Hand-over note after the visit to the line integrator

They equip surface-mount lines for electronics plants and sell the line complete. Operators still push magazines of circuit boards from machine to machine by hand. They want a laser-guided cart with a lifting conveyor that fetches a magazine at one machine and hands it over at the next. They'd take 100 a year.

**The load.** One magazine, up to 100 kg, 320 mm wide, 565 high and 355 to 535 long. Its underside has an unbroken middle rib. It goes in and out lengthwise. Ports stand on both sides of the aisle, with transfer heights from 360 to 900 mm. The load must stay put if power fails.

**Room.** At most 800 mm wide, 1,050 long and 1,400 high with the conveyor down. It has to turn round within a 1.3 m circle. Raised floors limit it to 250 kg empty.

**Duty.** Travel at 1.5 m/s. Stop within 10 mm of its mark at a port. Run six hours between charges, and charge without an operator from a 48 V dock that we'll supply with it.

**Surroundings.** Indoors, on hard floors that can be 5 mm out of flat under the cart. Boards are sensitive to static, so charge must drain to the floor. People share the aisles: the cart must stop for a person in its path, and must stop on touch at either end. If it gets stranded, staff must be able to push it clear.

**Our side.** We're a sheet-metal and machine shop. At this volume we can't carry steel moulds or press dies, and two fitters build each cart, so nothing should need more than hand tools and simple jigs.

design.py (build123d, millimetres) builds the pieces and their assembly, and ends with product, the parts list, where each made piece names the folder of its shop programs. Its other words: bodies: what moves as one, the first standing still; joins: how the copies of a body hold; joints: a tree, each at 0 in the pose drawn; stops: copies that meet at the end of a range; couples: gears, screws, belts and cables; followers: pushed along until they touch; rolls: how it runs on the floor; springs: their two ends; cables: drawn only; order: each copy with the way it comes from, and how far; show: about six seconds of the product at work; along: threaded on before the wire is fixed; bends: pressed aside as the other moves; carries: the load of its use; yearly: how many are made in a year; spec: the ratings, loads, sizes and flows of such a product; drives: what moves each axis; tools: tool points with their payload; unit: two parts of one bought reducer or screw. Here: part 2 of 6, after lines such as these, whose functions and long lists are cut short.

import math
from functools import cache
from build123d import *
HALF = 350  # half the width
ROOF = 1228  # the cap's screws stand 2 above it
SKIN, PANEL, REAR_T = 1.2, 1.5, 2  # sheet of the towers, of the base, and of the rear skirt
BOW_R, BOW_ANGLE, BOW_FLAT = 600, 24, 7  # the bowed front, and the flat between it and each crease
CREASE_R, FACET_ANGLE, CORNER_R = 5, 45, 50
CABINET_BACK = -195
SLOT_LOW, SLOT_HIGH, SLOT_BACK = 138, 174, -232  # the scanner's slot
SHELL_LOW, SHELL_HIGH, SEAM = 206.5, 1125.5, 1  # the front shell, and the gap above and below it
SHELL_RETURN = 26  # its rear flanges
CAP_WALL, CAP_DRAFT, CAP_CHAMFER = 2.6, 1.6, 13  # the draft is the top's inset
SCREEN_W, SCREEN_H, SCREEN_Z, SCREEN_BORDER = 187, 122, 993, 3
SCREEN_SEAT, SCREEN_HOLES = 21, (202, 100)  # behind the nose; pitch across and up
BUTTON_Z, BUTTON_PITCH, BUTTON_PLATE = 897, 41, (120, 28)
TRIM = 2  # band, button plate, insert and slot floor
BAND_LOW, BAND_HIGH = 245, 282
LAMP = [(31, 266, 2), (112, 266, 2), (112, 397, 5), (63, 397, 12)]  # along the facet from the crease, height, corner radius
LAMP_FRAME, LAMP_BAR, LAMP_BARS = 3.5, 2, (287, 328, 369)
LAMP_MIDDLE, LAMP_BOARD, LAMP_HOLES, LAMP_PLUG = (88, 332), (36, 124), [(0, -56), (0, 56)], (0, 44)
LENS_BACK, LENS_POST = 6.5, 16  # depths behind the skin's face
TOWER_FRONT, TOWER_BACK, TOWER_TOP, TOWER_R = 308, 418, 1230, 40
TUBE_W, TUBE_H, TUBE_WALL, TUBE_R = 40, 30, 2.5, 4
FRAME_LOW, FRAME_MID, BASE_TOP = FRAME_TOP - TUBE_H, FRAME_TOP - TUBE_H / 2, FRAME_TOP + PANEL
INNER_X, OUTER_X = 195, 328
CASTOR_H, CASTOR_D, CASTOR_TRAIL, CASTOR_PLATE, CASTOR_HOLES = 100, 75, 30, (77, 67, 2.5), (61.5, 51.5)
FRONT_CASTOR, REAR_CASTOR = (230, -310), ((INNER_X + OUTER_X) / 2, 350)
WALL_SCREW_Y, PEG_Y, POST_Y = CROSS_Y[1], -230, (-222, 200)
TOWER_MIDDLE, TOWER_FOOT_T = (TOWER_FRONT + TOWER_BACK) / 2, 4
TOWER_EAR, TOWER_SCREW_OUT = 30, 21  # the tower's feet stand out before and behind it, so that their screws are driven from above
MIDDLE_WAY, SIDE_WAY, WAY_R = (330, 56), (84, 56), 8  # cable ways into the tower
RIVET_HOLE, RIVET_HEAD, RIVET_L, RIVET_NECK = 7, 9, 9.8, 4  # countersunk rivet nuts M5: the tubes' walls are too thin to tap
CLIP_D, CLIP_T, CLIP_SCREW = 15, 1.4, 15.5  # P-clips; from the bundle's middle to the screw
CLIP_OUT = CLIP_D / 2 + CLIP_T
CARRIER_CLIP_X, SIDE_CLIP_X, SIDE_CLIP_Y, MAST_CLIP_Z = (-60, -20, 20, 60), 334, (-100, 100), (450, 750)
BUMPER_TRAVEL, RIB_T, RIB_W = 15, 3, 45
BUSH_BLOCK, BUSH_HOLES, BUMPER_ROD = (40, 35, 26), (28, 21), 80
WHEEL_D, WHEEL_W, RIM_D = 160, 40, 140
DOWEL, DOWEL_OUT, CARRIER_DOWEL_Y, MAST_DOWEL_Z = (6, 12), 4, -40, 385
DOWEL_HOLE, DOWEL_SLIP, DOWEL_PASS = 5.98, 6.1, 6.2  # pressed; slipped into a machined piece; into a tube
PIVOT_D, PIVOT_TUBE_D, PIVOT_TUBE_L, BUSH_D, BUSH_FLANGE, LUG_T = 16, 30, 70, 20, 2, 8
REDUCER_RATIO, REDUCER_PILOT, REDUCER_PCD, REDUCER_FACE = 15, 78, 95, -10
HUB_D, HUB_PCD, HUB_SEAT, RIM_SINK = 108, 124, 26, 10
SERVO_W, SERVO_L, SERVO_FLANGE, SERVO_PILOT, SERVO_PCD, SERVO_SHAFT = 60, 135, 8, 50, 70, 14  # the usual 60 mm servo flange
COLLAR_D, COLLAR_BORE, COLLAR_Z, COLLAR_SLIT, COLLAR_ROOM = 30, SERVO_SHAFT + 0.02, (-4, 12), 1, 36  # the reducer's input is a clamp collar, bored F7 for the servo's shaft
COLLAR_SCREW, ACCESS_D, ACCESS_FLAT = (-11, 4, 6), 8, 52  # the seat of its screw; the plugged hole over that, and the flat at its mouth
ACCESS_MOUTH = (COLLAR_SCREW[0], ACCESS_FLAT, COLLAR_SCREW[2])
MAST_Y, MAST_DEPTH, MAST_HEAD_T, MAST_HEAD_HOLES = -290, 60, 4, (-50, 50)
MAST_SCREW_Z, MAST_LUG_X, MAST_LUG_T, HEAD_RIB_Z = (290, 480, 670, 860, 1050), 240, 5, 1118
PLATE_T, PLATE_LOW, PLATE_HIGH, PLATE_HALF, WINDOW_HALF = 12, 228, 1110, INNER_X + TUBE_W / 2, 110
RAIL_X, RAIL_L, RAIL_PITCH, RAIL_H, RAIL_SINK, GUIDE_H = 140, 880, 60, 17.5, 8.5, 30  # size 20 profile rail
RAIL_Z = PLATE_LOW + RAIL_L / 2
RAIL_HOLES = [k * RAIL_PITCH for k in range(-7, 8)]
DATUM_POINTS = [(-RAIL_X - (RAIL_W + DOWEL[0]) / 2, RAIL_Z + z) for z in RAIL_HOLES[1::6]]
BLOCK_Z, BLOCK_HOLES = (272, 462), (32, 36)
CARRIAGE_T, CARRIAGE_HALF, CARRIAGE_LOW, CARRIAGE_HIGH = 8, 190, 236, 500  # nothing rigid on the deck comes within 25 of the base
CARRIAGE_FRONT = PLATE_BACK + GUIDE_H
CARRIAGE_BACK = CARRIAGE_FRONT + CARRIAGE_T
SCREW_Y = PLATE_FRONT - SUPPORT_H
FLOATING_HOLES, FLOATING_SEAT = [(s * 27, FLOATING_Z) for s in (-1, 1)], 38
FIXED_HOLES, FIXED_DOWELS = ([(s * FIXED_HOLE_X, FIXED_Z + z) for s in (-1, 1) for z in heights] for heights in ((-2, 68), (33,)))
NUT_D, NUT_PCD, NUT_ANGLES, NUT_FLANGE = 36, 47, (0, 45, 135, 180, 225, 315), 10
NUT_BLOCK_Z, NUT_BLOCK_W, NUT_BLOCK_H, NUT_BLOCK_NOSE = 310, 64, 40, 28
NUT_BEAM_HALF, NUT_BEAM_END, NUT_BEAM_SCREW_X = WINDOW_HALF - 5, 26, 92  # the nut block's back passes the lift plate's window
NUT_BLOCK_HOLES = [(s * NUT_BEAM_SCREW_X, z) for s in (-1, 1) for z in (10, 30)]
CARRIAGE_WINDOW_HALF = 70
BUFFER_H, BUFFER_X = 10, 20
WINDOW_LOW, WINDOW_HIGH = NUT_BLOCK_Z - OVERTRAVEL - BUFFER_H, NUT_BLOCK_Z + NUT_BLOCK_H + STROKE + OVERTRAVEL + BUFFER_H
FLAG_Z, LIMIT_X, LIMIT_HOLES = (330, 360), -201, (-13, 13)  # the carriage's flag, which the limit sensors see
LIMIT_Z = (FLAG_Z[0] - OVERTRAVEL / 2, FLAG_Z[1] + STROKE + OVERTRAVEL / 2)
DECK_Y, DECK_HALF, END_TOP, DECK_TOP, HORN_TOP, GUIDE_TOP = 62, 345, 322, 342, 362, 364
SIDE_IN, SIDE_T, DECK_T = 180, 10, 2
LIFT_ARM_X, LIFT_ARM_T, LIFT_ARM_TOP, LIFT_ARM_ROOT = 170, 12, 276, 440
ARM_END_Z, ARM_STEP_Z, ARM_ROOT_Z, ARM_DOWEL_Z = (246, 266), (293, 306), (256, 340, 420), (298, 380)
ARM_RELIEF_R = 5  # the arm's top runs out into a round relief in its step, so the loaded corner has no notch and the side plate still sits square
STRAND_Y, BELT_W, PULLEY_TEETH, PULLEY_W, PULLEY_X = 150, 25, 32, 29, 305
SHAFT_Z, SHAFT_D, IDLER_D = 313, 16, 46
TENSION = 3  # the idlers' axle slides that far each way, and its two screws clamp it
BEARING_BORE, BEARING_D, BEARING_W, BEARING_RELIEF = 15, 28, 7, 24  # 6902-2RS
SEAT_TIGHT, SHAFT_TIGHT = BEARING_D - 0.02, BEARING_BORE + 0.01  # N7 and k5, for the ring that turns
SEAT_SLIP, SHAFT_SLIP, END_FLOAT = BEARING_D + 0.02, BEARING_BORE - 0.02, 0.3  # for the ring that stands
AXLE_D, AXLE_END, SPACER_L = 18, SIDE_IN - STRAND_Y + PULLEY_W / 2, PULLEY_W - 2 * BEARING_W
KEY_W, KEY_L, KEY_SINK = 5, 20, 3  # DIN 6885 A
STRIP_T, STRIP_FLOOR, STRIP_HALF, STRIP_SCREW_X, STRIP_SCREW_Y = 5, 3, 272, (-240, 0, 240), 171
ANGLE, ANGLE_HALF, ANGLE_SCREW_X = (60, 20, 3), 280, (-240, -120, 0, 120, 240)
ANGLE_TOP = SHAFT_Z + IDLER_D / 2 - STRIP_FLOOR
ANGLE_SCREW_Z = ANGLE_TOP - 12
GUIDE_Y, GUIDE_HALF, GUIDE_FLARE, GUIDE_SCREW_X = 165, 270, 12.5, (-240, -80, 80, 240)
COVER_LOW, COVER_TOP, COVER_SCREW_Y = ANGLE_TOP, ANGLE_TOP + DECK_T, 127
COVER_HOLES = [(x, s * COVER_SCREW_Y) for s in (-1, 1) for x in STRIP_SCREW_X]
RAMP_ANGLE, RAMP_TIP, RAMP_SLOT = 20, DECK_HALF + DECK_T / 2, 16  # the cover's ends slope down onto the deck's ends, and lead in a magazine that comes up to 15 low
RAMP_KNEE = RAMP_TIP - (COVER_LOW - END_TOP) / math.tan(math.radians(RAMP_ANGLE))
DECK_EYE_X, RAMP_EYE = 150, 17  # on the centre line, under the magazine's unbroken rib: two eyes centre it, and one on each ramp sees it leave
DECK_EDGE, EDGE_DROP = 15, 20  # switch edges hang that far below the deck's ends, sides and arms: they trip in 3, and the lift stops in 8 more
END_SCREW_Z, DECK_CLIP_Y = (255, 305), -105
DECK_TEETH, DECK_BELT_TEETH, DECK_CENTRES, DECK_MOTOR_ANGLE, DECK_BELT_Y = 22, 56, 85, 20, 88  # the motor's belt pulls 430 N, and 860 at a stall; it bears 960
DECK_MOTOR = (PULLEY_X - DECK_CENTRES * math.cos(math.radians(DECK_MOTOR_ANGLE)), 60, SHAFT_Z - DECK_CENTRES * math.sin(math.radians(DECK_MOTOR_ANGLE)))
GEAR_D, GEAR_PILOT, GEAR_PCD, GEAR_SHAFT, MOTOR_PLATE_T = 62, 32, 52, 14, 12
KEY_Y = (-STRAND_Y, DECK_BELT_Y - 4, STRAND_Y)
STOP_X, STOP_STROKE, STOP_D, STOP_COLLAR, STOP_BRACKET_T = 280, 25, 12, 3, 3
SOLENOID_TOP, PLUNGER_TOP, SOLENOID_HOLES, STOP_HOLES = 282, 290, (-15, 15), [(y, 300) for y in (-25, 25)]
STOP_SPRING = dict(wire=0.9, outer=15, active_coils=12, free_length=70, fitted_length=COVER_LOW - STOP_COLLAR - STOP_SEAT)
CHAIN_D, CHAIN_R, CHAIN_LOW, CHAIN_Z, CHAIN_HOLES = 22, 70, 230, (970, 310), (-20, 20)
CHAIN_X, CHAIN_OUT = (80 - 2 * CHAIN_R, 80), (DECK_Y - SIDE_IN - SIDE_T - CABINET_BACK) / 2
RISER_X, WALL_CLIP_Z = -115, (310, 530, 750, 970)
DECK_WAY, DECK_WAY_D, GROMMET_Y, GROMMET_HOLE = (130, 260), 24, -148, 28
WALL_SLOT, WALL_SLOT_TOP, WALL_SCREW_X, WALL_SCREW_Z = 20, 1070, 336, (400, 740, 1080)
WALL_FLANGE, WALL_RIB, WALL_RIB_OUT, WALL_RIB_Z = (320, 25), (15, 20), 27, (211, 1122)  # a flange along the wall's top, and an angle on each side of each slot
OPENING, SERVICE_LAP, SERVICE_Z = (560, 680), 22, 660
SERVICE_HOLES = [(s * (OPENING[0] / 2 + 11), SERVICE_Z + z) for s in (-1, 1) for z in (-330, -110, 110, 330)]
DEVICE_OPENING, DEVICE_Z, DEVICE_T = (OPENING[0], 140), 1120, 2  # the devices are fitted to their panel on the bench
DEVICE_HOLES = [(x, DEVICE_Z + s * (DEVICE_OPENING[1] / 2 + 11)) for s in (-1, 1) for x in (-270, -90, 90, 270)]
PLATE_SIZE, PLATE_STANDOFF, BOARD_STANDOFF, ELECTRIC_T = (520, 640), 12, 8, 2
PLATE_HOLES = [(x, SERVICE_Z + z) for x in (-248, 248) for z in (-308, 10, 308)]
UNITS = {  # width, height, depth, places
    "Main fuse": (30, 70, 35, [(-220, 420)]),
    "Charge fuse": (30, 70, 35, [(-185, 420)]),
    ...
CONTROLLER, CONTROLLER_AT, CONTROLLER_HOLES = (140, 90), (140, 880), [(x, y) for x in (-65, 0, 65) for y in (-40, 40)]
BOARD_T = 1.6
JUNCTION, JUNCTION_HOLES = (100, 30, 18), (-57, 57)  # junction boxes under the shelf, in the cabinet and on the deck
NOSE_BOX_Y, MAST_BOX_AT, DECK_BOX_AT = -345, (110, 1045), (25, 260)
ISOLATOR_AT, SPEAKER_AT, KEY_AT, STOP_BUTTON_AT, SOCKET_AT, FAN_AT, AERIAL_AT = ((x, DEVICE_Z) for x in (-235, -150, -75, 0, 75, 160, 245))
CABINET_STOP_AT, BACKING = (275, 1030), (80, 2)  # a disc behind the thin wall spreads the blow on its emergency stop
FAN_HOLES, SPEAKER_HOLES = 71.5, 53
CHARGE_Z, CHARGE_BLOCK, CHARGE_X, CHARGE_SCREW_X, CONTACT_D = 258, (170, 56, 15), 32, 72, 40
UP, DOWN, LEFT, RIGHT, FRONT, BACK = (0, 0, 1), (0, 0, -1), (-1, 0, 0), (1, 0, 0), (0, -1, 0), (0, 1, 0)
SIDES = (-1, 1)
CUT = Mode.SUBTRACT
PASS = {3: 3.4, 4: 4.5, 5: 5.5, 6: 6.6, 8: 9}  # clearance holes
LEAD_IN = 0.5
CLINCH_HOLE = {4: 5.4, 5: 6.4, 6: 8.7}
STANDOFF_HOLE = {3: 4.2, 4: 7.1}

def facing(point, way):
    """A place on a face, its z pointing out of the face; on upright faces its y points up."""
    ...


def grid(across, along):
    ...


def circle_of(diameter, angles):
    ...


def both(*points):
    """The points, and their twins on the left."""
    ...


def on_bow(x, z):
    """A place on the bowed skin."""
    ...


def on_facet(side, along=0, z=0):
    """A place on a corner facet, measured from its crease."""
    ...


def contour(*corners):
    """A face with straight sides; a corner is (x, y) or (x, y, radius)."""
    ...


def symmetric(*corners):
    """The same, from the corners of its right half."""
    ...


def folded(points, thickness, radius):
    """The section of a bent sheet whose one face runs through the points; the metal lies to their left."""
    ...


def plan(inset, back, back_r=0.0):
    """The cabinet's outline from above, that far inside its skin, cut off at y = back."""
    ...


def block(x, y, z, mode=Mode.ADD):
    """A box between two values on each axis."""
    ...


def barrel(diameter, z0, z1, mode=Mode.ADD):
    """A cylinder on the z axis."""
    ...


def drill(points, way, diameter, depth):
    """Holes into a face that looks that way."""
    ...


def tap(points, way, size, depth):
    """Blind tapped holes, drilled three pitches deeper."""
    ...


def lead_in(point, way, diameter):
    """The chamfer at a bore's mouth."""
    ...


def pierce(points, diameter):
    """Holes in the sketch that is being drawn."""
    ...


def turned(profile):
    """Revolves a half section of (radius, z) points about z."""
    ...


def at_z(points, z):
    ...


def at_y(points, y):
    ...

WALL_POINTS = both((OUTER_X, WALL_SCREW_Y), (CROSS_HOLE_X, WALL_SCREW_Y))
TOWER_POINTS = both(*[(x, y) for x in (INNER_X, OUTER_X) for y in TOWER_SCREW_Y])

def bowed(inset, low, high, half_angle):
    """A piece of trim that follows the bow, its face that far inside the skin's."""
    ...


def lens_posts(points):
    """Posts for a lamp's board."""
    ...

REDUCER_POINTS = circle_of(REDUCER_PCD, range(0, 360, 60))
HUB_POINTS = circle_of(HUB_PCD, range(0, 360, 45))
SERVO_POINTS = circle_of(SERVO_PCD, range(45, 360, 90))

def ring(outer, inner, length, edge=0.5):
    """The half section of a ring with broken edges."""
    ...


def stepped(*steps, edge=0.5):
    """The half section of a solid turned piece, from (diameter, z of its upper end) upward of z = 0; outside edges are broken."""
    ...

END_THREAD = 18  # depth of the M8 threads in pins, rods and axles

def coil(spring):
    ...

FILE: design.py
@cache
def make_mast_lug():
    with BuildPart() as part:
        with BuildSketch():
            add(contour((INNER_X + TUBE_W / 2 - MAST_LUG_X, -20), (12, -20, 6), (12, 20, 6), (INNER_X + TUBE_W / 2 - MAST_LUG_X, 20)))
            pierce([(0, 0)], 5)
        extrude(amount=-MAST_LUG_T)
    return part.part


RAIL_POINTS = both(*[(RAIL_X, RAIL_Z + z) for z in RAIL_HOLES])
MAST_POINTS = both(*[(INNER_X, z) for z in MAST_SCREW_Z])
LIMIT_POINTS = [(LIMIT_X, z + k) for z in LIMIT_Z for k in LIMIT_HOLES]
BLOCK_POINTS = both(*[(RAIL_X + i, z + j) for z in BLOCK_Z for i, j in grid(*BLOCK_HOLES)])


def make_lift_plate():
    with BuildPart() as part:
        with BuildSketch(Plane.XZ):
            add(symmetric((165, PLATE_LOW, 3), (175, PLATE_LOW + 6, 8), (PLATE_HALF, PLATE_LOW + 6, 5), (PLATE_HALF, PLATE_HIGH, 5)))  # clears the uprights' welds
            add(symmetric((WINDOW_HALF, WINDOW_LOW, 15), (WINDOW_HALF, WINDOW_HIGH, 15)), mode=CUT)
            pierce(RAIL_POINTS + FLOATING_HOLES, 5)
            pierce(MAST_POINTS + FIXED_HOLES, 8)
            pierce(both((INNER_X, MAST_DOWEL_Z)) + DATUM_POINTS + FIXED_DOWELS, DOWEL_HOLE)
            pierce(LIMIT_POINTS + [(MAST_BOX_AT[0] + x, MAST_BOX_AT[1]) for x in JUNCTION_HOLES], 4)
        extrude(amount=PLATE_T)
        tap([(s * BUFFER_X, -PLATE_T / 2, WINDOW_LOW) for s in SIDES], UP, 5, 12)
        tap([(s * BUFFER_X, -PLATE_T / 2, WINDOW_HIGH) for s in SIDES], DOWN, 5, 12)
        for s in SIDES:
            tap([(s * PLATE_HALF, -PLATE_T / 2, z) for z in MAST_CLIP_Z], (s, 0, 0), 5, 12)
    return part.part


NUT_POINTS = circle_of(NUT_PCD, NUT_ANGLES)
NUT_BLOCK_SLANT = ((NUT_BLOCK_W / 2, -NUT_BLOCK_NOSE), (NUT_BEAM_HALF, CARRIAGE_FRONT - SCREW_Y - NUT_BEAM_END))


def make_nut_block():
    """It spreads into a beam whose ends are screwed to the carriage beside the rail blocks, so the nut stays square to the screw under load."""
    back = CARRIAGE_FRONT - SCREW_Y
    with BuildPart() as part:
        with BuildSketch():
            add(symmetric(*[(x, y, 10) for x, y in NUT_BLOCK_SLANT], (NUT_BEAM_HALF, back, 1)))
            pierce([(0, 0)], NUT_D + 0.5)
        extrude(amount=NUT_BLOCK_H)
        lead_in((0, 0, 0), DOWN, NUT_D + 0.5)
        tap(at_z(NUT_POINTS, 0), DOWN, 6, 14)
        tap(at_y(NUT_BLOCK_HOLES, back), BACK, 6, 15)
    return part.part


ARM_POINTS, ARM_DOWELS = (both(*[(LIFT_ARM_X, z) for z in heights]) for heights in (ARM_ROOT_Z, ARM_DOWEL_Z))


def make_carriage_plate():
    with BuildPart() as part:
        with BuildSketch(Plane.XZ):
            add(symmetric((CARRIAGE_HALF, CARRIAGE_LOW, 5), (CARRIAGE_HALF, CARRIAGE_HIGH, 5)))
            add(contour((LIMIT_X - 7, FLAG_Z[0], 2), (-CARRIAGE_HALF, FLAG_Z[0]), (-CARRIAGE_HALF, FLAG_Z[1]), (LIMIT_X - 7, FLAG_Z[1], 2)))
            for low, high in ((CARRIAGE_LOW + 28, NUT_BLOCK_Z - 12), (NUT_BLOCK_Z + NUT_BLOCK_H + 12, CARRIAGE_HIGH - 28)):
                add(symmetric((CARRIAGE_WINDOW_HALF, low, 15), (CARRIAGE_WINDOW_HALF, high, 15)), mode=CUT)
            pierce(BLOCK_POINTS, PASS[5])
            pierce([(x, NUT_BLOCK_Z + z) for x, z in NUT_BLOCK_HOLES] + ARM_POINTS, PASS[6])
            pierce(ARM_DOWELS, DOWEL_HOLE)
        extrude(amount=CARRIAGE_T)
    return part.part


@cache
def make_lift_arm(stock=0):
    """Screwed and dowelled to the carriage plate, it reaches through the back wall; the conveyor's side plates sit on its step and on its tip."""
    root, step = CARRIAGE_BACK - DECK_Y - stock, -SIDE_IN - SIDE_T
    with BuildPart() as part:
        with BuildSketch(Plane.YZ):
            add(contour((root, CARRIAGE_LOW), (SIDE_IN, CARRIAGE_LOW), (SIDE_IN, LIFT_ARM_TOP), (step, LIFT_ARM_TOP), (step, DECK_TOP - 8, 10), (root + stock + 18, LIFT_ARM_ROOT, 10), (root, LIFT_ARM_ROOT)))
            pierce([(step, LIFT_ARM_TOP + ARM_RELIEF_R)], 2 * ARM_RELIEF_R)
            pierce([(DECK_MOTOR[1] + MOTOR_PLATE_T / 2, z) for z in ARM_END_Z], PASS[6])
        extrude(amount=LIFT_ARM_T / 2, both=True)
        tap([(0, SIDE_IN, z) for z in ARM_END_Z] + [(0, step, z) for z in ARM_STEP_Z], BACK, 6, 12)
        tap([(0, root, z) for z in ARM_ROOT_Z], FRONT, 6, 14)
        drill([(0, root, z) for z in ARM_DOWEL_Z], FRONT, DOWEL_SLIP, DOWEL_OUT + 2)
        tap([(0, DECK_CLIP_Y + CLIP_SCREW, LIFT_ARM_TOP)], UP, 5, 10)
    return part.part


# ---- Conveyor
def side_plate(side, lower_edge, arm_heights):
    """A side plate of the conveyor, its inner face on y = 0; a horn at each end backs the guide's flare."""
    horn = DECK_HALF - 18
    with BuildSketch(Plane.XZ) as sketch:
        add(symmetric(*lower_edge, (DECK_HALF, CARRIAGE_LOW), (DECK_HALF, HORN_TOP, 4), (horn, HORN_TOP, 4), (horn, DECK_TOP, 3.5)))
        pierce([(PULLEY_X, SHAFT_Z)], BEARING_RELIEF)
        pierce(both(*[(LIFT_ARM_X, z) for z in arm_heights]), PASS[6])
        pierce([(x, ANGLE_SCREW_Z) for x in ANGLE_SCREW_X], 5)
        with Locations((-PULLEY_X, SHAFT_Z)):  # the idlers' axle slides to tension the belts
            SlotCenterToCenter(2 * TENSION, PASS[8], mode=CUT)
    extrude(sketch.sketch, SIDE_T, dir=(0, side, 0))
    drill([(PULLEY_X, 0, SHAFT_Z)], (0, -side, 0), SEAT_SLIP, BEARING_W + END_FLOAT)
    lead_in((PULLEY_X, 0, SHAFT_Z), (0, -side, 0), SEAT_SLIP)
    tap([(x, side * SIDE_T / 2, DECK_TOP) for x in GUIDE_SCREW_X], UP, 4, 10)
    for s in SIDES:
        tap([(s * DECK_HALF, side * SIDE_T / 2, z) for z in END_SCREW_Z], (s, 0, 0), 4, 10)


def make_front_side_plate():
    a, b = LIFT_ARM_X - LIFT_ARM_T / 2 - 4, LIFT_ARM_X + LIFT_ARM_T / 2 + 4
    with BuildPart() as part:
        side_plate(-1, [(a, CARRIAGE_LOW), (a, LIFT_ARM_TOP, 3.5), (b, LIFT_ARM_TOP, 3.5), (b, CARRIAGE_LOW)], ARM_STEP_Z)
        drill(at_y([DECK_WAY], 0), BACK, DECK_WAY_D, SIDE_T)  # cable way
        drill([(DECK_BOX_AT[0] + x, 0, DECK_BOX_AT[1]) for x in JUNCTION_HOLES] + [(CHAIN_X[1] + x, 0, CHAIN_Z[1]) for x in CHAIN_HOLES], BACK, 4, SIDE_T)
    return part.part


def make_rear_side_plate():  # slides off its bearing, to change the motor's belt
    with BuildPart() as part:
        side_plate(1, [], ARM_END_Z)
    return part.part


STRIP_POINTS = [(x, STRIP_SCREW_Y - SIDE_IN) for x in STRIP_SCREW_X]
ANGLE_NUT_POINTS = STRIP_POINTS + [(x, COVER_SCREW_Y - SIDE_IN) for x in STRIP_SCREW_X]
TRACK = [STRAND_Y - SIDE_IN + s * (BELT_W + 1) / 2 for s in SIDES]  # the groove in which a belt's teeth slide
STRIP = [(-1, 0), (-1, STRIP_T), (TRACK[1], STRIP_T), (TRACK[1], STRIP_FLOOR), (TRACK[0], STRIP_FLOOR), (TRACK[0], STRIP_T), (TRACK[0] - 3, STRIP_T), (TRACK[0] - 3, 0)]


@cache
def make_belt_angle():
    wide, high, wall = ANGLE
    with BuildPart() as part:
        extrude(Plane.YZ * contour((0, 0), (-wide, 0), (-wide, -wall), (-wall, -wall), (-wall, -high), (0, -high)), ANGLE_HALF, both=True)
        drill([(x, 0, ANGLE_SCREW_Z - ANGLE_TOP) for x in ANGLE_SCREW_X], BACK, PASS[5], wall)
        drill(at_z(ANGLE_NUT_POINTS, 0), UP, CLINCH_HOLE[4], wall)
    return part.part


@cache
def make_wear_strip():
    with BuildPart() as part:
        extrude(Plane.YZ * contour(*STRIP), STRIP_HALF, both=True)
        drill(at_z(STRIP_POINTS, STRIP_T), UP, PASS[4], STRIP_T)
    return part.part


@cache
def make_side_guide():
    """Steers the magazine in by its flared ends."""
    high, knee = GUIDE_TOP - DECK_TOP, GUIDE_HALF + 15
    with BuildPart() as part:
        extrude(Pos(0, 0, 7) * folded([(-DECK_HALF, GUIDE_FLARE), (-knee, 0), (knee, 0), (DECK_HALF, GUIDE_FLARE)], DECK_T, DECK_T), high - 7)
        fillet([edge for edge in part.edges() if abs(edge.center().X) > DECK_HALF - 1 and edge.length < 2 * DECK_T], 6)
        extrude(Plane.YZ * folded([(0, high), (0, 0), (SIDE_IN + SIDE_T + 2 - GUIDE_Y, 0)], DECK_T, DECK_T), GUIDE_HALF, both=True)
        drill([(x, SIDE_IN + SIDE_T / 2 - GUIDE_Y, 0) for x in GUIDE_SCREW_X], DOWN, PASS[4], DECK_T)
    return part.part


END_POINTS = both(*[(SIDE_IN + SIDE_T / 2, z) for z in END_SCREW_Z])


@cache
def make_deck_end():
    half, flange, low = SIDE_IN + SIDE_T, SIDE_IN - 3, CARRIAGE_LOW + 3 * DECK_T
    with BuildPart() as part:
        extrude(Plane.YZ * symmetric((SIDE_IN, low), (SIDE_IN, CARRIAGE_LOW), (half, CARRIAGE_LOW, 2), (half, END_TOP, 2)), DECK_T)
        extrude(Plane.XZ * folded([(-DECK_EDGE - 4, CARRIAGE_LOW), (DECK_T, CARRIAGE_LOW), (DECK_T, low + 2)], DECK_T, DECK_T), flange, both=True)
        drill([(DECK_T, y, z) for y, z in END_POINTS + STOP_HOLES], RIGHT, PASS[4], DECK_T)
    return part.part


RAMPS = [Rot(0, 0, 90 - 90 * s) * Pos(RAMP_KNEE, 0) * Rot(0, RAMP_ANGLE, 0) for s in SIDES]  # on the cover's underside, x running down the slope


def make_deck_cover():
    """Closes the deck to within 4 of the belts, guides the stop pins, and slopes down at each end."""
    gap, drop, edge = BELT_W + 8, END_TOP - COVER_LOW, SIDE_IN - 1
    inner, outer, knee = STRAND_Y - gap / 2, STRAND_Y + gap / 2, RAMP_KNEE - 2
    with BuildPart() as part:
        extrude(Plane.XZ * folded([(-RAMP_TIP, drop), (-RAMP_KNEE, 0), (RAMP_KNEE, 0), (RAMP_TIP, drop)], DECK_T, DECK_T), edge, both=True)
        with BuildSketch():
            for s in SIDES:
                add(symmetric((knee, s * inner), (knee, s * outer), (STRIP_HALF + 1, s * outer, 2), (STRIP_HALF + 1, s * SIDE_IN)))
        extrude(amount=DECK_T, mode=CUT)
        with BuildSketch(*[Plane(ramp) for ramp in RAMPS]):
            with Locations(*[(0, s * STRAND_Y) for s in SIDES]):
                RectangleRounded(2 * RAMP_SLOT, gap, 2)
            with Locations((RAMP_EYE, 0)):
                Circle(6.1)
        extrude(amount=2 * DECK_T, both=True, mode=CUT)
        drill(at_z(COVER_HOLES, 0), DOWN, PASS[4], DECK_T)
        drill(at_z(both((STOP_X, 0)), 0), DOWN, STOP_D + 1, DECK_T)
        drill(at_z(both((DECK_EYE_X, 0)), 0), DOWN, 12.2, DECK_T)
    return part.part


GEAR_POINTS = circle_of(GEAR_PCD, (90, 270, 0, 180))  # beside the belt's strands and between them, where a key reaches


def make_deck_motor_plate():
    root, low = LIFT_ARM_X + LIFT_ARM_T / 2 - DECK_MOTOR[0], CARRIAGE_LOW - DECK_MOTOR[2]
    with BuildPart() as part:
        with BuildSketch(Plane.XZ):
            add(contour((root, low, 1), (10, low, 10), (38, -24, 12), (38, 36, 12), (-32, 36, 12), (root, LIFT_ARM_TOP - DECK_MOTOR[2], 1)))
            with Locations(Rot(0, 0, DECK_MOTOR_ANGLE)):  # the motor slides to tension its belt
                SlotCenterToCenter(4, GEAR_PILOT + 0.2, mode=CUT)
                with Locations(*GEAR_POINTS):
                    SlotCenterToCenter(4, 6, mode=CUT)
        extrude(amount=-MOTOR_PLATE_T)
        tap([(root, MOTOR_PLATE_T / 2, z - DECK_MOTOR[2]) for z in ARM_END_Z], LEFT, 6, 15)
    return part.part


SHAFT_L, SHAFT_MIDDLE = 2 * (SIDE_IN + BEARING_W + 1), SIDE_IN + BEARING_W + 1
DRIVE_SHAFT = stepped((SHAFT_TIGHT, BEARING_W + 1), (SHAFT_D, SHAFT_L - BEARING_W - 1), (SHAFT_TIGHT, SHAFT_L))
IDLER_AXLE = stepped((SHAFT_SLIP, AXLE_END), (AXLE_D, 2 * SIDE_IN - AXLE_END), (SHAFT_SLIP, 2 * SIDE_IN))
IDLER_SPACER = ring(AXLE_D, BEARING_BORE + 0.2, SPACER_L, 0.3)
IDLER_FACE = [(BEARING_RELIEF / 2, BEARING_W), (SEAT_TIGHT / 2, BEARING_W), (SEAT_TIGHT / 2, LEAD_IN), (SEAT_TIGHT / 2 + LEAD_IN, 0), (IDLER_D / 2 - 0.5, 0), (IDLER_D / 2, 0.5)]
IDLER_PULLEY = [*IDLER_FACE, *[(r, PULLEY_W - z) for r, z in IDLER_FACE[::-1]]]
STOP_FOOT = 7  # the stop pin's M5 end
STOP_ZERO = PLUNGER_TOP - STOP_FOOT
STOP_PIN = stepped((5, STOP_FOOT - 2), (3.8, STOP_FOOT), (10, COVER_LOW - STOP_COLLAR - STOP_ZERO), (17, COVER_LOW - STOP_ZERO), (STOP_D, COVER_TOP + STOP_STROKE - STOP_ZERO))
TOMMY = (3, STOP_PIN[-1][1] - 5)  # the cross hole by which the pin is tightened


def make_drive_shaft():
    with BuildPart() as part:
        turned(DRIVE_SHAFT)
        with BuildSketch(Plane.YZ.offset(SHAFT_D / 2 - KEY_SINK)):
            with Locations(*[(0, SHAFT_MIDDLE + y) for y in KEY_Y]):
                SlotOverall(KEY_L, KEY_W, rotation=90)
        extrude(amount=KEY_SINK, mode=CUT)
    return part.part


def make_idler_axle():
    with BuildPart() as part:
        turned(IDLER_AXLE)
        tap([(0, 0, 0)], DOWN, 8, END_THREAD)
        tap([(0, 0, 2 * SIDE_IN)], UP, 8, END_THREAD)
    return part.part


@cache
def make_idler_spacer():  # one beside each idler, one between its bearings
    with BuildPart() as part:
        turned(IDLER_SPACER)
    return part.part


@cache
def make_idler_pulley():
    with BuildPart() as part:
        turned(IDLER_PULLEY)
    return part.part


@cache
def make_stop_bracket():  # carries the solenoid and guides its plunger
    wall, top = DECK_HALF - STOP_X, STOP_HOLES[0][1] + 12 - SOLENOID_TOP
    with BuildPart() as part:
        extrude(Plane.XZ * folded([(-16, 0), (wall, 0), (wall, top)], STOP_BRACKET_T, STOP_BRACKET_T), 35, both=True)
        barrel(12.4, 0, STOP_BRACKET_T, CUT)
        drill([(0, y, 0) for y in SOLENOID_HOLES], DOWN, PASS[4], STOP_BRACKET_T)
        drill([(wall, y, z - SOLENOID_TOP) for y, z in STOP_HOLES], RIGHT, CLINCH_HOLE[4], STOP_BRACKET_T)
    return part.part


@cache
def make_stop_pin():
    with BuildPart() as part:
        turned(STOP_PIN)
        drill([(0, STOP_D / 2, TOMMY[1])], BACK, TOMMY[0], STOP_D)
    return part.part


@cache
def make_stop_spring():
    with BuildPart() as part:
        coil(STOP_SPRING)
    return part.part


# ---- Cabinet
SHELL_BACK = CABINET_BACK - SKIN
SHELL_NUT_POINTS = both(*[(WALL_SCREW_X, z) for z in WALL_SCREW_Z])
BUTTON_PLACES = [on_bow(k * BUTTON_PITCH, BUTTON_Z) for k in (-1, 0, 1)]


def lamp_outline(side, grow=0.0):
    """A corner lamp's outline on its facet."""
    (a, low, r1), (b, _, r2), (_, high, r3), (c, _, r4) = LAMP
    slope = (c - a) / (high - low)
    shift = grow * math.hypot(1, slope)
    corners = [(a - shift - slope * grow, low - grow, r1), (b + grow, low - grow, r2), (b + grow, high + grow, r3), (c - shift + slope * grow, high + grow, r4)]
    return contour(*[(side * x, y, r + grow) for x, y, r in corners])


def lamp_panes(side, grow=0.0):
    """The same, in its four segments."""
    with BuildSketch() as sketch:
        add(lamp_outline(side, grow))
        with Locations(*[(0, z) for z in LAMP_BARS]):
            Rectangle(2 * HALF, LAMP_BAR - 2 * grow, mode=CUT)
    return sketch.sketch


def make_front_shell():
    down = Pos(0, 0, -SHELL_LOW)
    with BuildPart() as part:
        with BuildSketch():
            add(plan(0, SHELL_BACK, 2 * SKIN))
            add(plan(SKIN, SHELL_BACK - SKIN, SKIN), mode=CUT)
            with Locations((0, SHELL_BACK)):
                Rectangle(2 * (HALF - SHELL_RETURN), 10, mode=CUT)
        extrude(amount=SHELL_HIGH - SHELL_LOW)
        with BuildSketch(Plane(down * on_bow(0, SCREEN_Z))):
            RectangleRounded(SCREEN_W + 0.8, SCREEN_H + 0.8, 3.4)
        extrude(amount=12, both=True, mode=CUT)
        with Locations(*[down * place for place in BUTTON_PLACES]):
            Cylinder(9.6, 10, mode=CUT)
        for s in SIDES:
            extrude(down * on_facet(s) * lamp_outline(s, 0.3), 3, both=True, mode=CUT)
        drill([(x, SHELL_BACK, z - SHELL_LOW) for x, z in SHELL_NUT_POINTS], BACK, CLINCH_HOLE[4], SKIN)
    return part.part


def make_shell_foot_rib():  # drops over two pegs, so that the shell comes off from outside
    with BuildPart() as part:
        with BuildSketch():
            add(plan(SKIN, SHELL_BACK - 6))
            add(plan(36, 0), mode=CUT)
            pierce(both((OUTER_X, PEG_Y)), 9.5)
        extrude(amount=RIB_T)
    return part.part


def make_shell_head_rib():
    with BuildPart() as part:
        with BuildSketch():
            add(plan(SKIN, SHELL_BACK - 6))
            add(plan(26, 0), mode=CUT)
            for s in SIDES:
                add(contour((s * (MAST_LUG_X - 12), MAST_Y - 15, 5), (s * (HALF - 15), MAST_Y - 15), (s * (HALF - 15), MAST_Y + 15), (s * (MAST_LUG_X - 12), MAST_Y + 15, 5)))
            pierce(both((MAST_LUG_X, MAST_Y)), PASS[5])
        extrude(amount=RIB_T)
    return part.part


def make_band():
    """The dark band; its ends rise into the frames of the corner lamps."""
    down, end, top = Pos(0, 0, -BAND_LOW), LAMP[1][0] + LAMP_FRAME, LAMP[2][1] + LAMP_FRAME
    with BuildPart() as part:
        extrude(plan(-TRIM, SLOT_BACK) - plan(0, 0), BAND_HIGH - BAND_LOW)
        for s in SIDES:
            extrude(down * on_facet(s) * contour((s * end, 0), (s * HALF, 0), (s * HALF, top), (s * end, top)), CORNER_R * 2, both=True, mode=CUT)
            extrude(down * on_facet(s) * lamp_outline(s, LAMP_FRAME), TRIM)
            extrude(down * on_facet(s) * lamp_panes(s), TRIM, mode=CUT)
    return part.part


@cache
def make_right_corner_lens():
    with BuildPart() as part:
        middle = Pos(-LAMP_MIDDLE[0], -LAMP_MIDDLE[1])
        extrude(Pos(0, 0, -SKIN) * middle * lamp_outline(1, 6), SKIN - LENS_BACK + 2)  # flange, bonded inside the shell
        extrude(Pos(0, 0, -SKIN) * middle * lamp_outline(1, -0.3), SKIN - 0.2)
        extrude(Pos(0, 0, -0.2) * middle * lamp_panes(1, -0.3), TRIM + 0.2)
        with Locations(*LAMP_HOLES):
            barrel(7, -LENS_BACK, -SKIN - 1)
        lens_posts(LAMP_HOLES)
    return part.part


def make_left_corner_lens():
    with BuildPart() as part:
        add(make_right_corner_lens().mirror(Plane.YZ))
    return part.part


@cache
def make_corner_lamp_board():
    with BuildPart() as part:
        with BuildSketch():
            RectangleRounded(*LAMP_BOARD, 2)
            pierce(LAMP_HOLES, 3.2)
        extrude(amount=BOARD_T)
    return part.part


def make_button_plate():
    half, high = BUTTON_PLATE[0] / 2, BUTTON_PLATE[1] / 2
    with BuildPart() as part:
        bowed(-TRIM, -high, high, 7)
        extrude(on_bow(0, 0) * symmetric((half - 9, -high, 6), (half + 1, 0, 6), (half - 9, high, 6)), 10, both=True, mode=Mode.INTERSECT)
        with Locations(*[Pos(0, 0, -BUTTON_Z) * place for place in BUTTON_PLACES]):
            Cylinder(9.6, 10, mode=CUT)
    return part.part


def make_screen_bezel():
    """Seats the flat screen in the bowed shell; only its dark lip shows."""
    def curved(size, corner, inset):
        with BuildPart() as slab:
            with BuildSketch(Plane.XY.offset(-SCREEN_SEAT)):
                RectangleRounded(*size, corner)
            extrude(amount=SCREEN_SEAT + 1)
            with Locations(Pos(0, 0, -BOW_R) * Rot(90, 0, 0)):
                Cylinder(BOW_R - inset, 200, mode=Mode.INTERSECT)
        return slab.part

    with BuildPart() as part:
        add(curved((SCREEN_W + 24, SCREEN_H + 16), 5, SKIN))
        add(curved((SCREEN_W, SCREEN_H), 3, 0))
        with BuildSketch():
            RectangleRounded(SCREEN_W - 2 * SCREEN_BORDER, SCREEN_H - 2 * SCREEN_BORDER, 1)
        extrude(amount=SCREEN_SEAT, both=True, mode=CUT)
        drill(at_z(grid(*SCREEN_HOLES), -SCREEN_SEAT), DOWN, 2.3, 8.8)
    return part.part


def cap_body(inset, past=0.0):
    """The cap's outer form, or the room in it."""
    high, slant = ROOF - SHELL_HIGH - SEAM, inset * math.tan(math.pi / 8)
    rows = [(-past, inset), (high - CAP_CHAMFER - slant, CAP_DRAFT + inset), (high - inset, CAP_DRAFT + CAP_CHAMFER + slant)]
    return loft([Pos(0, 0, z) * plan(k, CABINET_BACK - k, 8 - inset) for z, k in rows], ruled=True, mode=Mode.PRIVATE)


CAP_POINTS = both(*[(INNER_X, MAST_Y + y) for y in MAST_HEAD_HOLES])


def make_cap():
    with BuildPart() as part:
        add(cap_body(0))
        add(cap_body(CAP_WALL, 1), mode=CUT)
        drill(at_z(CAP_POINTS, ROOF - SHELL_HIGH - SEAM), UP, PASS[4], CAP_WALL)
    return part.part


CHAIN_POINTS = [(CHAIN_X[0] + x, CHAIN_Z[0]) for x in CHAIN_HOLES]
WALL_CLIP_POINTS = [(RISER_X + CLIP_SCREW, z) for z in WALL_CLIP_Z]


def make_back_wall():
    (half, wide), relief = WALL_FLANGE, SHELL_HIGH - 3 * SKIN
    with BuildPart() as part:
        extrude(Plane.YZ * folded([(-SKIN, SHELL_HIGH), (-SKIN, BASE_TOP), (WALL_SCREW_Y + 7 - CABINET_BACK, BASE_TOP)], SKIN, SKIN), HALF, both=True)
        block((-half - 2, half + 2), (-SKIN, 0), (relief, SHELL_HIGH), CUT)
        extrude(Plane.YZ * folded([(0, relief - 2), (0, SHELL_HIGH), (-wide, SHELL_HIGH)], SKIN, SKIN), half, both=True)
        for s in SIDES:
            block((s * LIFT_ARM_X - WALL_SLOT / 2, s * LIFT_ARM_X + WALL_SLOT / 2), (-SKIN, 30), (0, WALL_SLOT_TOP), CUT)
        drill([(x, y - CABINET_BACK, BASE_TOP) for x, y in WALL_POINTS], DOWN, PASS[5], SKIN)
        drill(at_y(SHELL_NUT_POINTS, 0), BACK, PASS[4], SKIN)
        drill(at_y([CABINET_STOP_AT], 0), BACK, 22.3, SKIN)
        drill(at_y(CHAIN_POINTS, 0), BACK, CLINCH_HOLE[4], SKIN)
        drill(at_y(WALL_CLIP_POINTS, 0), BACK, CLINCH_HOLE[5], SKIN)
    return part.part


@cache
def make_wall_rib():
    with BuildPart() as part:
        extrude(folded([(0, WALL_RIB[1]), (0, 0), (WALL_RIB[0], 0)], PANEL, PANEL), (WALL_RIB_Z[1] - WALL_RIB_Z[0]) / 2, both=True)
    return part.part


# ---- Rear tower: one rolled wrap, welded to a front and a back panel
def make_tower_wrap():
    high = TOWER_TOP - BASE_TOP
    with BuildPart() as part:
        extrude(Plane.XZ * folded([(HALF, 0), (HALF, high), (-HALF, high), (-HALF, 0)], SKIN, TOWER_R - SKIN), TOWER_FRONT - TOWER_BACK)
    return part.part


def tower_panel(way):
    """A panel that fills the wrap and stands on the feet, its outer face on y = 0 and its metal that way."""
    notch, foot = INNER_X - TUBE_W / 2 - 0.5, BASE_TOP + TOWER_FOOT_T
    extrude(Plane.XZ * symmetric((notch, BASE_TOP), (notch, foot), (HALF - SKIN, foot), (HALF - SKIN, TOWER_TOP - SKIN, TOWER_R - SKIN)), SKIN, dir=(0, way, 0))


def make_tower_front():
    with BuildPart() as part:
        tower_panel(1)
        drill(at_y(PLATE_HOLES, 0), FRONT, STANDOFF_HOLE[4], SKIN)
    return part.part


@cache
def make_tower_foot():
    """Welded into each end of the tower; takes a push on its top to the frame."""
    middle, half = REAR_CASTOR[0], TOWER_BACK - TOWER_MIDDLE + TOWER_EAR
    inner, outer = INNER_X - TUBE_W / 2 - middle, HALF - SKIN - middle
    with BuildPart() as part:
        with BuildSketch():
            add(contour((inner, -half, 8), (outer, -half, 8), (outer, half, 8), (inner, half, 8)))
            RectangleRounded(SIDE_WAY[0] + 10, SIDE_WAY[1] + 10, WAY_R + 5, mode=CUT)
            pierce([(x - middle, y - TOWER_MIDDLE) for x, y in TOWER_POINTS if x > 0], PASS[5])
        extrude(amount=TOWER_FOOT_T)
    return part.part


def make_switch_backing():
    with BuildPart() as part:
        barrel(BACKING[0], 0, BACKING[1])
        barrel(22.3, 0, BACKING[1], CUT)
    return part.part


def around(middle, points):
    return [(middle[0] + x, middle[1] + y) for x, y in points]

FAN_POINTS, SPEAKER_POINTS = around(FAN_AT, grid(FAN_HOLES, FAN_HOLES)), around(SPEAKER_AT, grid(SPEAKER_HOLES, SPEAKER_HOLES))
TOWER_NUT_POINTS = SERVICE_HOLES + DEVICE_HOLES + both((CHARGE_SCREW_X, CHARGE_Z))


def make_tower_back():
    with BuildPart() as part:
        tower_panel(-1)
        with BuildSketch(Plane.XZ):
            for z, size in ((SERVICE_Z, OPENING), (DEVICE_Z, DEVICE_OPENING)):
                with Locations((0, z)):
                    RectangleRounded(*size, 10)
        extrude(amount=SKIN, mode=CUT)
        drill(at_y(TOWER_NUT_POINTS, 0), BACK, CLINCH_HOLE[4], SKIN)
        drill(at_y(both((CHARGE_X, CHARGE_Z)), 0), BACK, 32, SKIN)  # well clear of the live studs
    return part.part


def make_device_panel():
    with BuildPart() as part:
        with BuildSketch(Plane.XZ):
            with Locations((0, DEVICE_Z)):
                RectangleRounded(DEVICE_OPENING[0] + 2 * SERVICE_LAP, DEVICE_OPENING[1] + 2 * SERVICE_LAP, 12)
            for middle, radius in ((FAN_AT, 37), (SPEAKER_AT, 25)):  # grilles
                for z in range(8 - 8 * (radius // 8 + 1), radius - 3, 8):
                    with Locations((middle[0], middle[1] + z)):
                        SlotOverall(round(2 * math.sqrt(radius ** 2 - z ** 2)), 5, mode=CUT)
            pierce([ISOLATOR_AT, KEY_AT, STOP_BUTTON_AT, SOCKET_AT], 22.3)
            with Locations(*around(KEY_AT, [(0, 11)])):  # the notch of a 22 mm control switch, IEC 60947-5-1
                Rectangle(3.2, 4, mode=CUT)
            pierce([AERIAL_AT], 12.2)
            pierce(DEVICE_HOLES + FAN_POINTS + SPEAKER_POINTS, PASS[4])
        extrude(amount=-DEVICE_T)
    return part.part


def make_service_cover():
    with BuildPart() as part:
        with BuildSketch(Plane.XZ):
            RectangleRounded(OPENING[0] + 2 * SERVICE_LAP, OPENING[1] + 2 * SERVICE_LAP, 12)
            pierce([(x, z - SERVICE_Z) for x, z in SERVICE_HOLES], PASS[4])
            with Locations((0, -280)):  # air inlet
                with GridLocations(100, 12, 4, 5):
                    SlotOverall(80, 5, mode=CUT)
        extrude(amount=-SKIN)
    return part.part


def unit_holes(name):
    """Where a unit's ears are screwed, about its middle."""
    width, height = UNITS[name][:2]
    return grid(width - 16, height + 14) if width > 80 else [(0, s * (height / 2 + 7)) for s in SIDES]


UNIT_POINTS = [p for name, unit in UNITS.items() for middle in unit[3] for p in around(middle, unit_holes(name))]
CONTROLLER_POINTS = around(CONTROLLER_AT, CONTROLLER_HOLES)


def make_electrical_plate():
    with BuildPart() as part:
        with BuildSketch(Plane.XZ):
            with Locations((0, SERVICE_Z)):
                RectangleRounded(*PLATE_SIZE, 5)
            pierce(PLATE_HOLES, PASS[4])
            pierce(UNIT_POINTS, CLINCH_HOLE[4])
            pierce(CONTROLLER_POINTS, STANDOFF_HOLE[3])
        extrude(amount=ELECTRIC_T)
    return part.part


def make_controller_board():
    with BuildPart() as part:
        with BuildSketch():
            RectangleRounded(*CONTROLLER, 3)
            pierce(CONTROLLER_HOLES, 3.2)
        extrude(amount=BOARD_T)
    return part.part


CONTACT_SINK, CONTACT_STUD = 3, 26
CHARGE_CONTACT = stepped((8, CONTACT_STUD - 10), (6, CONTACT_STUD - 7), (8.8, CONTACT_STUD), (CONTACT_D, CONTACT_STUD + 6))


def make_charge_block():
    wide, high, thick = CHARGE_BLOCK
    with BuildPart() as part:
        with BuildSketch():
            RectangleRounded(wide, high, 10)
            pierce(both((CHARGE_X, 0)), PASS[8])
            pierce(both((CHARGE_SCREW_X, 0)), PASS[4])
        extrude(amount=thick)
        drill(at_z(both((CHARGE_X, 0)), thick), UP, CONTACT_D + 0.5, CONTACT_SINK)
    return part.part


@cache
def make_charge_contact():  # the dock's sprung fingers press on it
    with BuildPart() as part:
        turned(CHARGE_CONTACT)
    return part.part


# ---- Standard fasteners
CAP_HEAD = {4: (7, 3), 5: (8.5, 4), 6: (10, 5), 8: (13, 6)}  # head, key
BUTTON_HEAD = {3: (5.7, 1.65, 2), 4: (7.6, 2.2, 2.5), 5: (9.5, 2.75, 3)}  # head, height, key


def hexagon(flats, z0, z1, mode=Mode.ADD):
    with BuildSketch(Plane.XY.offset(z0)) as sketch:
        RegularPolygon(flats / 2, 6, major_radius=False)
    extrude(sketch.sketch, z1 - z0, mode=mode)


def shank(size, length):
    return [(0, -length), (size * 0.4, -length), (size / 2, size * 0.1 - length), (size / 2, 0)]


@cache
def make_cap_screw(size, length):
    head, key = CAP_HEAD[size]
    with BuildPart() as part:
        turned([*shank(size, length), (head / 2, 0), (head / 2, size * 0.9), (head * 0.45, size), (0, size)])
        hexagon(key, size * 0.45, size, CUT)
    return part.part


@cache
def make_button_screw(size, length):
    head, high, key = BUTTON_HEAD[size]
    with BuildPart() as part:
        turned([*shank(size, length), (head / 2, 0), (head / 2, high * 0.15), (head * 0.44, high * 0.45), (head * 0.35, high * 0.75), (key * 0.62, high), (0, high)])
        hexagon(key, high * 0.4, high, CUT)
    return part.part


@cache
def make_tapping_screw(length):
    with BuildPart() as part:
        turned([*shank(2.9, length), (2.8, 0), (2.8, 1.4), (1.9, 2.2), (0, 2.2)])
        with PolarLocations(0, 2, angular_range=180):
            block((-1.4, 1.4), (-0.3, 0.3), (1, 2.2), CUT)
    return part.part


@cache
def make_set_screw(size, length):
    with BuildPart() as part:
        turned([*shank(size, length), (0, 0)])
        hexagon(size / 2, -size / 2, 0, CUT)
    return part.part


@cache
def make_nut(size, flats, high, collar=0):
    with BuildPart() as part:
        hexagon(flats, 0, high)
        if collar:
            barrel(flats - 1.5, high, high + collar)
        barrel(size, 0, high + collar, CUT)
    return part.part


@cache
def make_ring(outer, inner, high):
    with BuildPart() as part:
        barrel(outer, 0, high)
        barrel(inner, 0, high, CUT)
    return part.part


@cache
def make_clinch_nut(size):
    outer, high = {4: (7.9, 2), 5: (8.7, 2), 6: (11, 4)}[size]
    with BuildPart() as part:
        barrel(outer, 0, high)
        barrel(CLINCH_HOLE[size], -0.9, 0)
        barrel(size, -0.9, high, CUT)
    return part.part


@cache
def make_rivet_nut():
    with BuildPart() as part:
        turned([(2.8, 0), (2.8, -RIVET_NECK), (2.5, -RIVET_NECK), (2.5, -RIVET_L), (RIVET_HOLE / 2, -RIVET_L), (RIVET_HOLE / 2, (RIVET_HOLE - RIVET_HEAD) / 2), (RIVET_HEAD / 2, 0)])
        turned([(3, -TUBE_WALL), (3, -RIVET_NECK), (4.8, -RIVET_NECK), (4.8, -TUBE_WALL)])  # the collar, which folds behind the wall as the nut is set
    return part.part


CLIP_LEGS = 3


@cache
def make_cable_clip():
    with BuildPart() as part:
        block((0, CLIP_SCREW + 6), (-6, 6), (0, CLIP_LEGS))
        with Locations(facing((0, 0, CLIP_OUT), BACK)):
            Cylinder(CLIP_OUT - 0.05, 12)
            Cylinder(CLIP_D / 2, 12, mode=CUT)
        drill([(CLIP_SCREW, 0, 0)], DOWN, 5.3, CLIP_LEGS)
    return part.part


@cache
def make_dowel():
    with BuildPart() as part:
        turned(stepped(DOWEL))
    return part.part


@cache
def make_tube_plug():
    with BuildPart() as part:
        with BuildSketch():
            RectangleRounded(TUBE_W - 2, TUBE_H - 2, TUBE_R)
        extrude(amount=2)
        with BuildSketch():
            RectangleRounded(TUBE_W - 2 * TUBE_WALL + 0.04, TUBE_H - 2 * TUBE_WALL + 0.04, TUBE_R - TUBE_WALL)
            Rectangle(TUBE_W - 9, TUBE_H - 9, mode=CUT)
        extrude(amount=-6)
    return part.part


@cache
def make_key():
    with BuildPart() as part:
        with BuildSketch(Plane.YZ.offset(SHAFT_D / 2 - KEY_SINK)):
            SlotOverall(KEY_L, KEY_W, rotation=90)
        extrude(amount=KEY_W)
    return part.part


@cache
def make_shoulder_screw():
    with BuildPart() as part:
        turned(stepped((8, 13), (9.98, 13 + BUMPER_ROD), (16, 20 + BUMPER_ROD)))
        hexagon(5, 16 + BUMPER_ROD, 20 + BUMPER_ROD, CUT)
    return part.part


# ---- Bought running gear
@cache
def make_castor_plate():
    long, wide, thick = CASTOR_PLATE
    with BuildPart() as part:
        with BuildSketch():
            RectangleRounded(long, wide, 6)
            pierce(grid(*CASTOR_HOLES), 8.2)
        extrude(amount=-thick)
        turned([(0, -thick), (18, -thick), (23, -6.5), (5, -6.5), (5, -14.2), (7.4, -14.2), (5, -16.6), (0, -16.6)])  # upper race and king pin
    return part.part


CASTOR_AXLE = (0, CASTOR_TRAIL, CASTOR_D / 2 - CASTOR_H)


@cache
def make_castor_fork():
    with BuildPart() as part:
        extrude(Plane.XZ * folded([(20.5, -80), (20.5, -11.5), (-20.5, -11.5), (-20.5, -80)], 2.5, 3.5), 60, both=True)
        extrude(Plane.YZ * contour((-25, -11.5), (-25, -20), (CASTOR_TRAIL - 6, -73, 8), (CASTOR_TRAIL + 12, -73, 8), (25, -11.5)), 30, both=True, mode=Mode.INTERSECT)
        turned([(0, -11.5), (25, -11.5), (23, -6.7), (0, -6.7)])  # lower race
        barrel(10.2, -20, 0, CUT)
        with Locations(facing(CASTOR_AXLE, RIGHT)):
            Cylinder(4, 48)
        with Locations(facing(CASTOR_AXLE, RIGHT), facing(CASTOR_AXLE, LEFT)):
            barrel(13, 20.5, 23.5)  # flat ends, which the plate's screws pass
    return part.part


@cache
def make_castor_wheel():
    r = CASTOR_D / 2
    half = [(4.1, 17.8), (9, 17.8), (9, 5), (25, 5), (25, 16), (r, 16, 4)]
    with BuildPart() as part:
        turned([*half, *[(x, -z, *rest) for x, z, *rest in half[::-1]]])
    return part.part


def keyed(diameter, z0, z1, mode=Mode.ADD, play=0.0):
    """A shaft end with its key toward +x, or the bore for it."""
    wide = 5 if diameter > 12 else 4
    barrel(diameter, z0, z1, mode)
    block((0, diameter / 2 + wide * 0.4 + play), (-wide / 2, wide / 2), (z0, z1) if mode == CUT else (z1 - 22, z1 - 2), mode)


@cache
def make_servo_case():
    with BuildPart() as part:
        with BuildSketch():
            Rectangle(SERVO_W, SERVO_W)
            Circle(38, mode=Mode.INTERSECT)
            with Locations(*SERVO_POINTS):
                Circle(4.2)
            Circle(38.6, mode=Mode.INTERSECT)
            pierce(SERVO_POINTS, PASS[5])
        extrude(amount=-SERVO_FLANGE)
        with BuildSketch(Plane.XY.offset(-SERVO_FLANGE)):
            Rectangle(SERVO_W, SERVO_W)
            with GridLocations(SERVO_W, SERVO_W, 2, 2):
                RectangleRounded(22, 22, 4, mode=CUT)
        extrude(amount=SERVO_FLANGE - SERVO_L)
        barrel(SERVO_PILOT, 0, 3)
        for z in (-88, -120):  # sockets for power with brake, and for the encoder
            block((-10, 10), (SERVO_W / 2, SERVO_W / 2 + 12), (z - 10, z + 10))
        barrel(SERVO_SHAFT + 0.2, -110, 3, CUT)
        barrel(31, -70.3, -19.7, CUT)
    return part.part


@cache
def make_servo_rotor():
    with BuildPart() as part:
        keyed(SERVO_SHAFT, -109, 30)
        barrel(30, -70, -20)
    return part.part


@cache
def make_reducer_flange():
    with BuildPart() as part:
        turned([(25.02, REDUCER_FACE), (REDUCER_PILOT / 2 - 0.52, REDUCER_FACE), (REDUCER_PILOT / 2 - 0.02, REDUCER_FACE + 0.5), (REDUCER_PILOT / 2 - 0.02, 0), (55, 0), (55, 12), (35, 12), (35, 30), (42, 30), (42, 44), (35, 44), (35, 56), (6.2, 56), (6.2, 32.2), (15.2, 32.2),
                (15.2, COLLAR_Z[1]), (COLLAR_ROOM / 2, COLLAR_Z[1]), (COLLAR_ROOM / 2, -6), (25.02, -6)])
        drill(at_z(SERVO_POINTS, REDUCER_FACE), DOWN, 5, 15)
        drill(at_z(REDUCER_POINTS, 0), DOWN, 6, 12)
        block((-55, 55), (ACCESS_FLAT, 55), (0, 12), CUT)
        drill([ACCESS_MOUTH], BACK, ACCESS_D, ACCESS_FLAT)
        lead_in(ACCESS_MOUTH, BACK, ACCESS_D)
    return part.part


@cache
def make_reducer_hub():
    with BuildPart() as part:
        turned([(35.1, 14), (68, 14), (68, HUB_SEAT), (HUB_D / 2, HUB_SEAT), (HUB_D / 2, 67), (HUB_D / 2 - 1, 68), (46, 68), (44, 70), (0, 70), (0, 56.2), (35.1, 56.2), (35.1, 44.1), (42.1, 44.1), (42.1, 29.9), (35.1, 29.9)])
        drill(at_z(HUB_POINTS, HUB_SEAT), UP, 6, 12)
        drill(at_z(circle_of(56, range(0, 360, 45)), 70), UP, 6, 2)  # the planet pins' caps
    return part.part


@cache
def make_reducer_input():
    """The servo's shaft slides in by hand. The collar is slit opposite the keyway, and cut half through behind its screw."""
    mouth, root = COLLAR_Z
    with BuildPart() as part:
        barrel(COLLAR_D, mouth, 32)
        barrel(12, 32, 56)
        keyed(COLLAR_BORE, mouth, 22, CUT, 0.3)
        lead_in((0, 0, mouth), DOWN, COLLAR_BORE)
        block((-COLLAR_D, 0), (-COLLAR_SLIT / 2, COLLAR_SLIT / 2), COLLAR_Z, CUT)
        block((-COLLAR_D, 0), (-COLLAR_D, COLLAR_D), (root, root + COLLAR_SLIT), CUT)
        drill([COLLAR_SCREW], FRONT, ACCESS_D, COLLAR_D / 2)
        drill([COLLAR_SCREW], BACK, PASS[4], COLLAR_SCREW[1])
        drill([COLLAR_SCREW], BACK, 4, COLLAR_D)
    return part.part


@cache
def make_reducer_plug():
    with BuildPart() as part:
        turned([(0, 1.5), (5.5, 1.5), (5.5, 0), (ACCESS_D / 2 + 0.02, 0), (ACCESS_D / 2 + 0.02, -5.5), (ACCESS_D / 2 - LEAD_IN, -6), (2.5, -6), (2.5, 0), (0, 0)])
    return part.part


@cache
def make_tread():
    with BuildPart() as part:
        turned([(RIM_D / 2 + 0.03, 0), (WHEEL_D / 2, 0, 4), (WHEEL_D / 2, WHEEL_W, 4), (RIM_D / 2 + 0.03, WHEEL_W)])
    return part.part


@cache
def make_pivot_bush():
    with BuildPart() as part:
        barrel(BUSH_D + 0.04, -16, 0)
        barrel(26, 0, BUSH_FLANGE)
        barrel(PIVOT_D + 0.02, -16, BUSH_FLANGE, CUT)
    return part.part
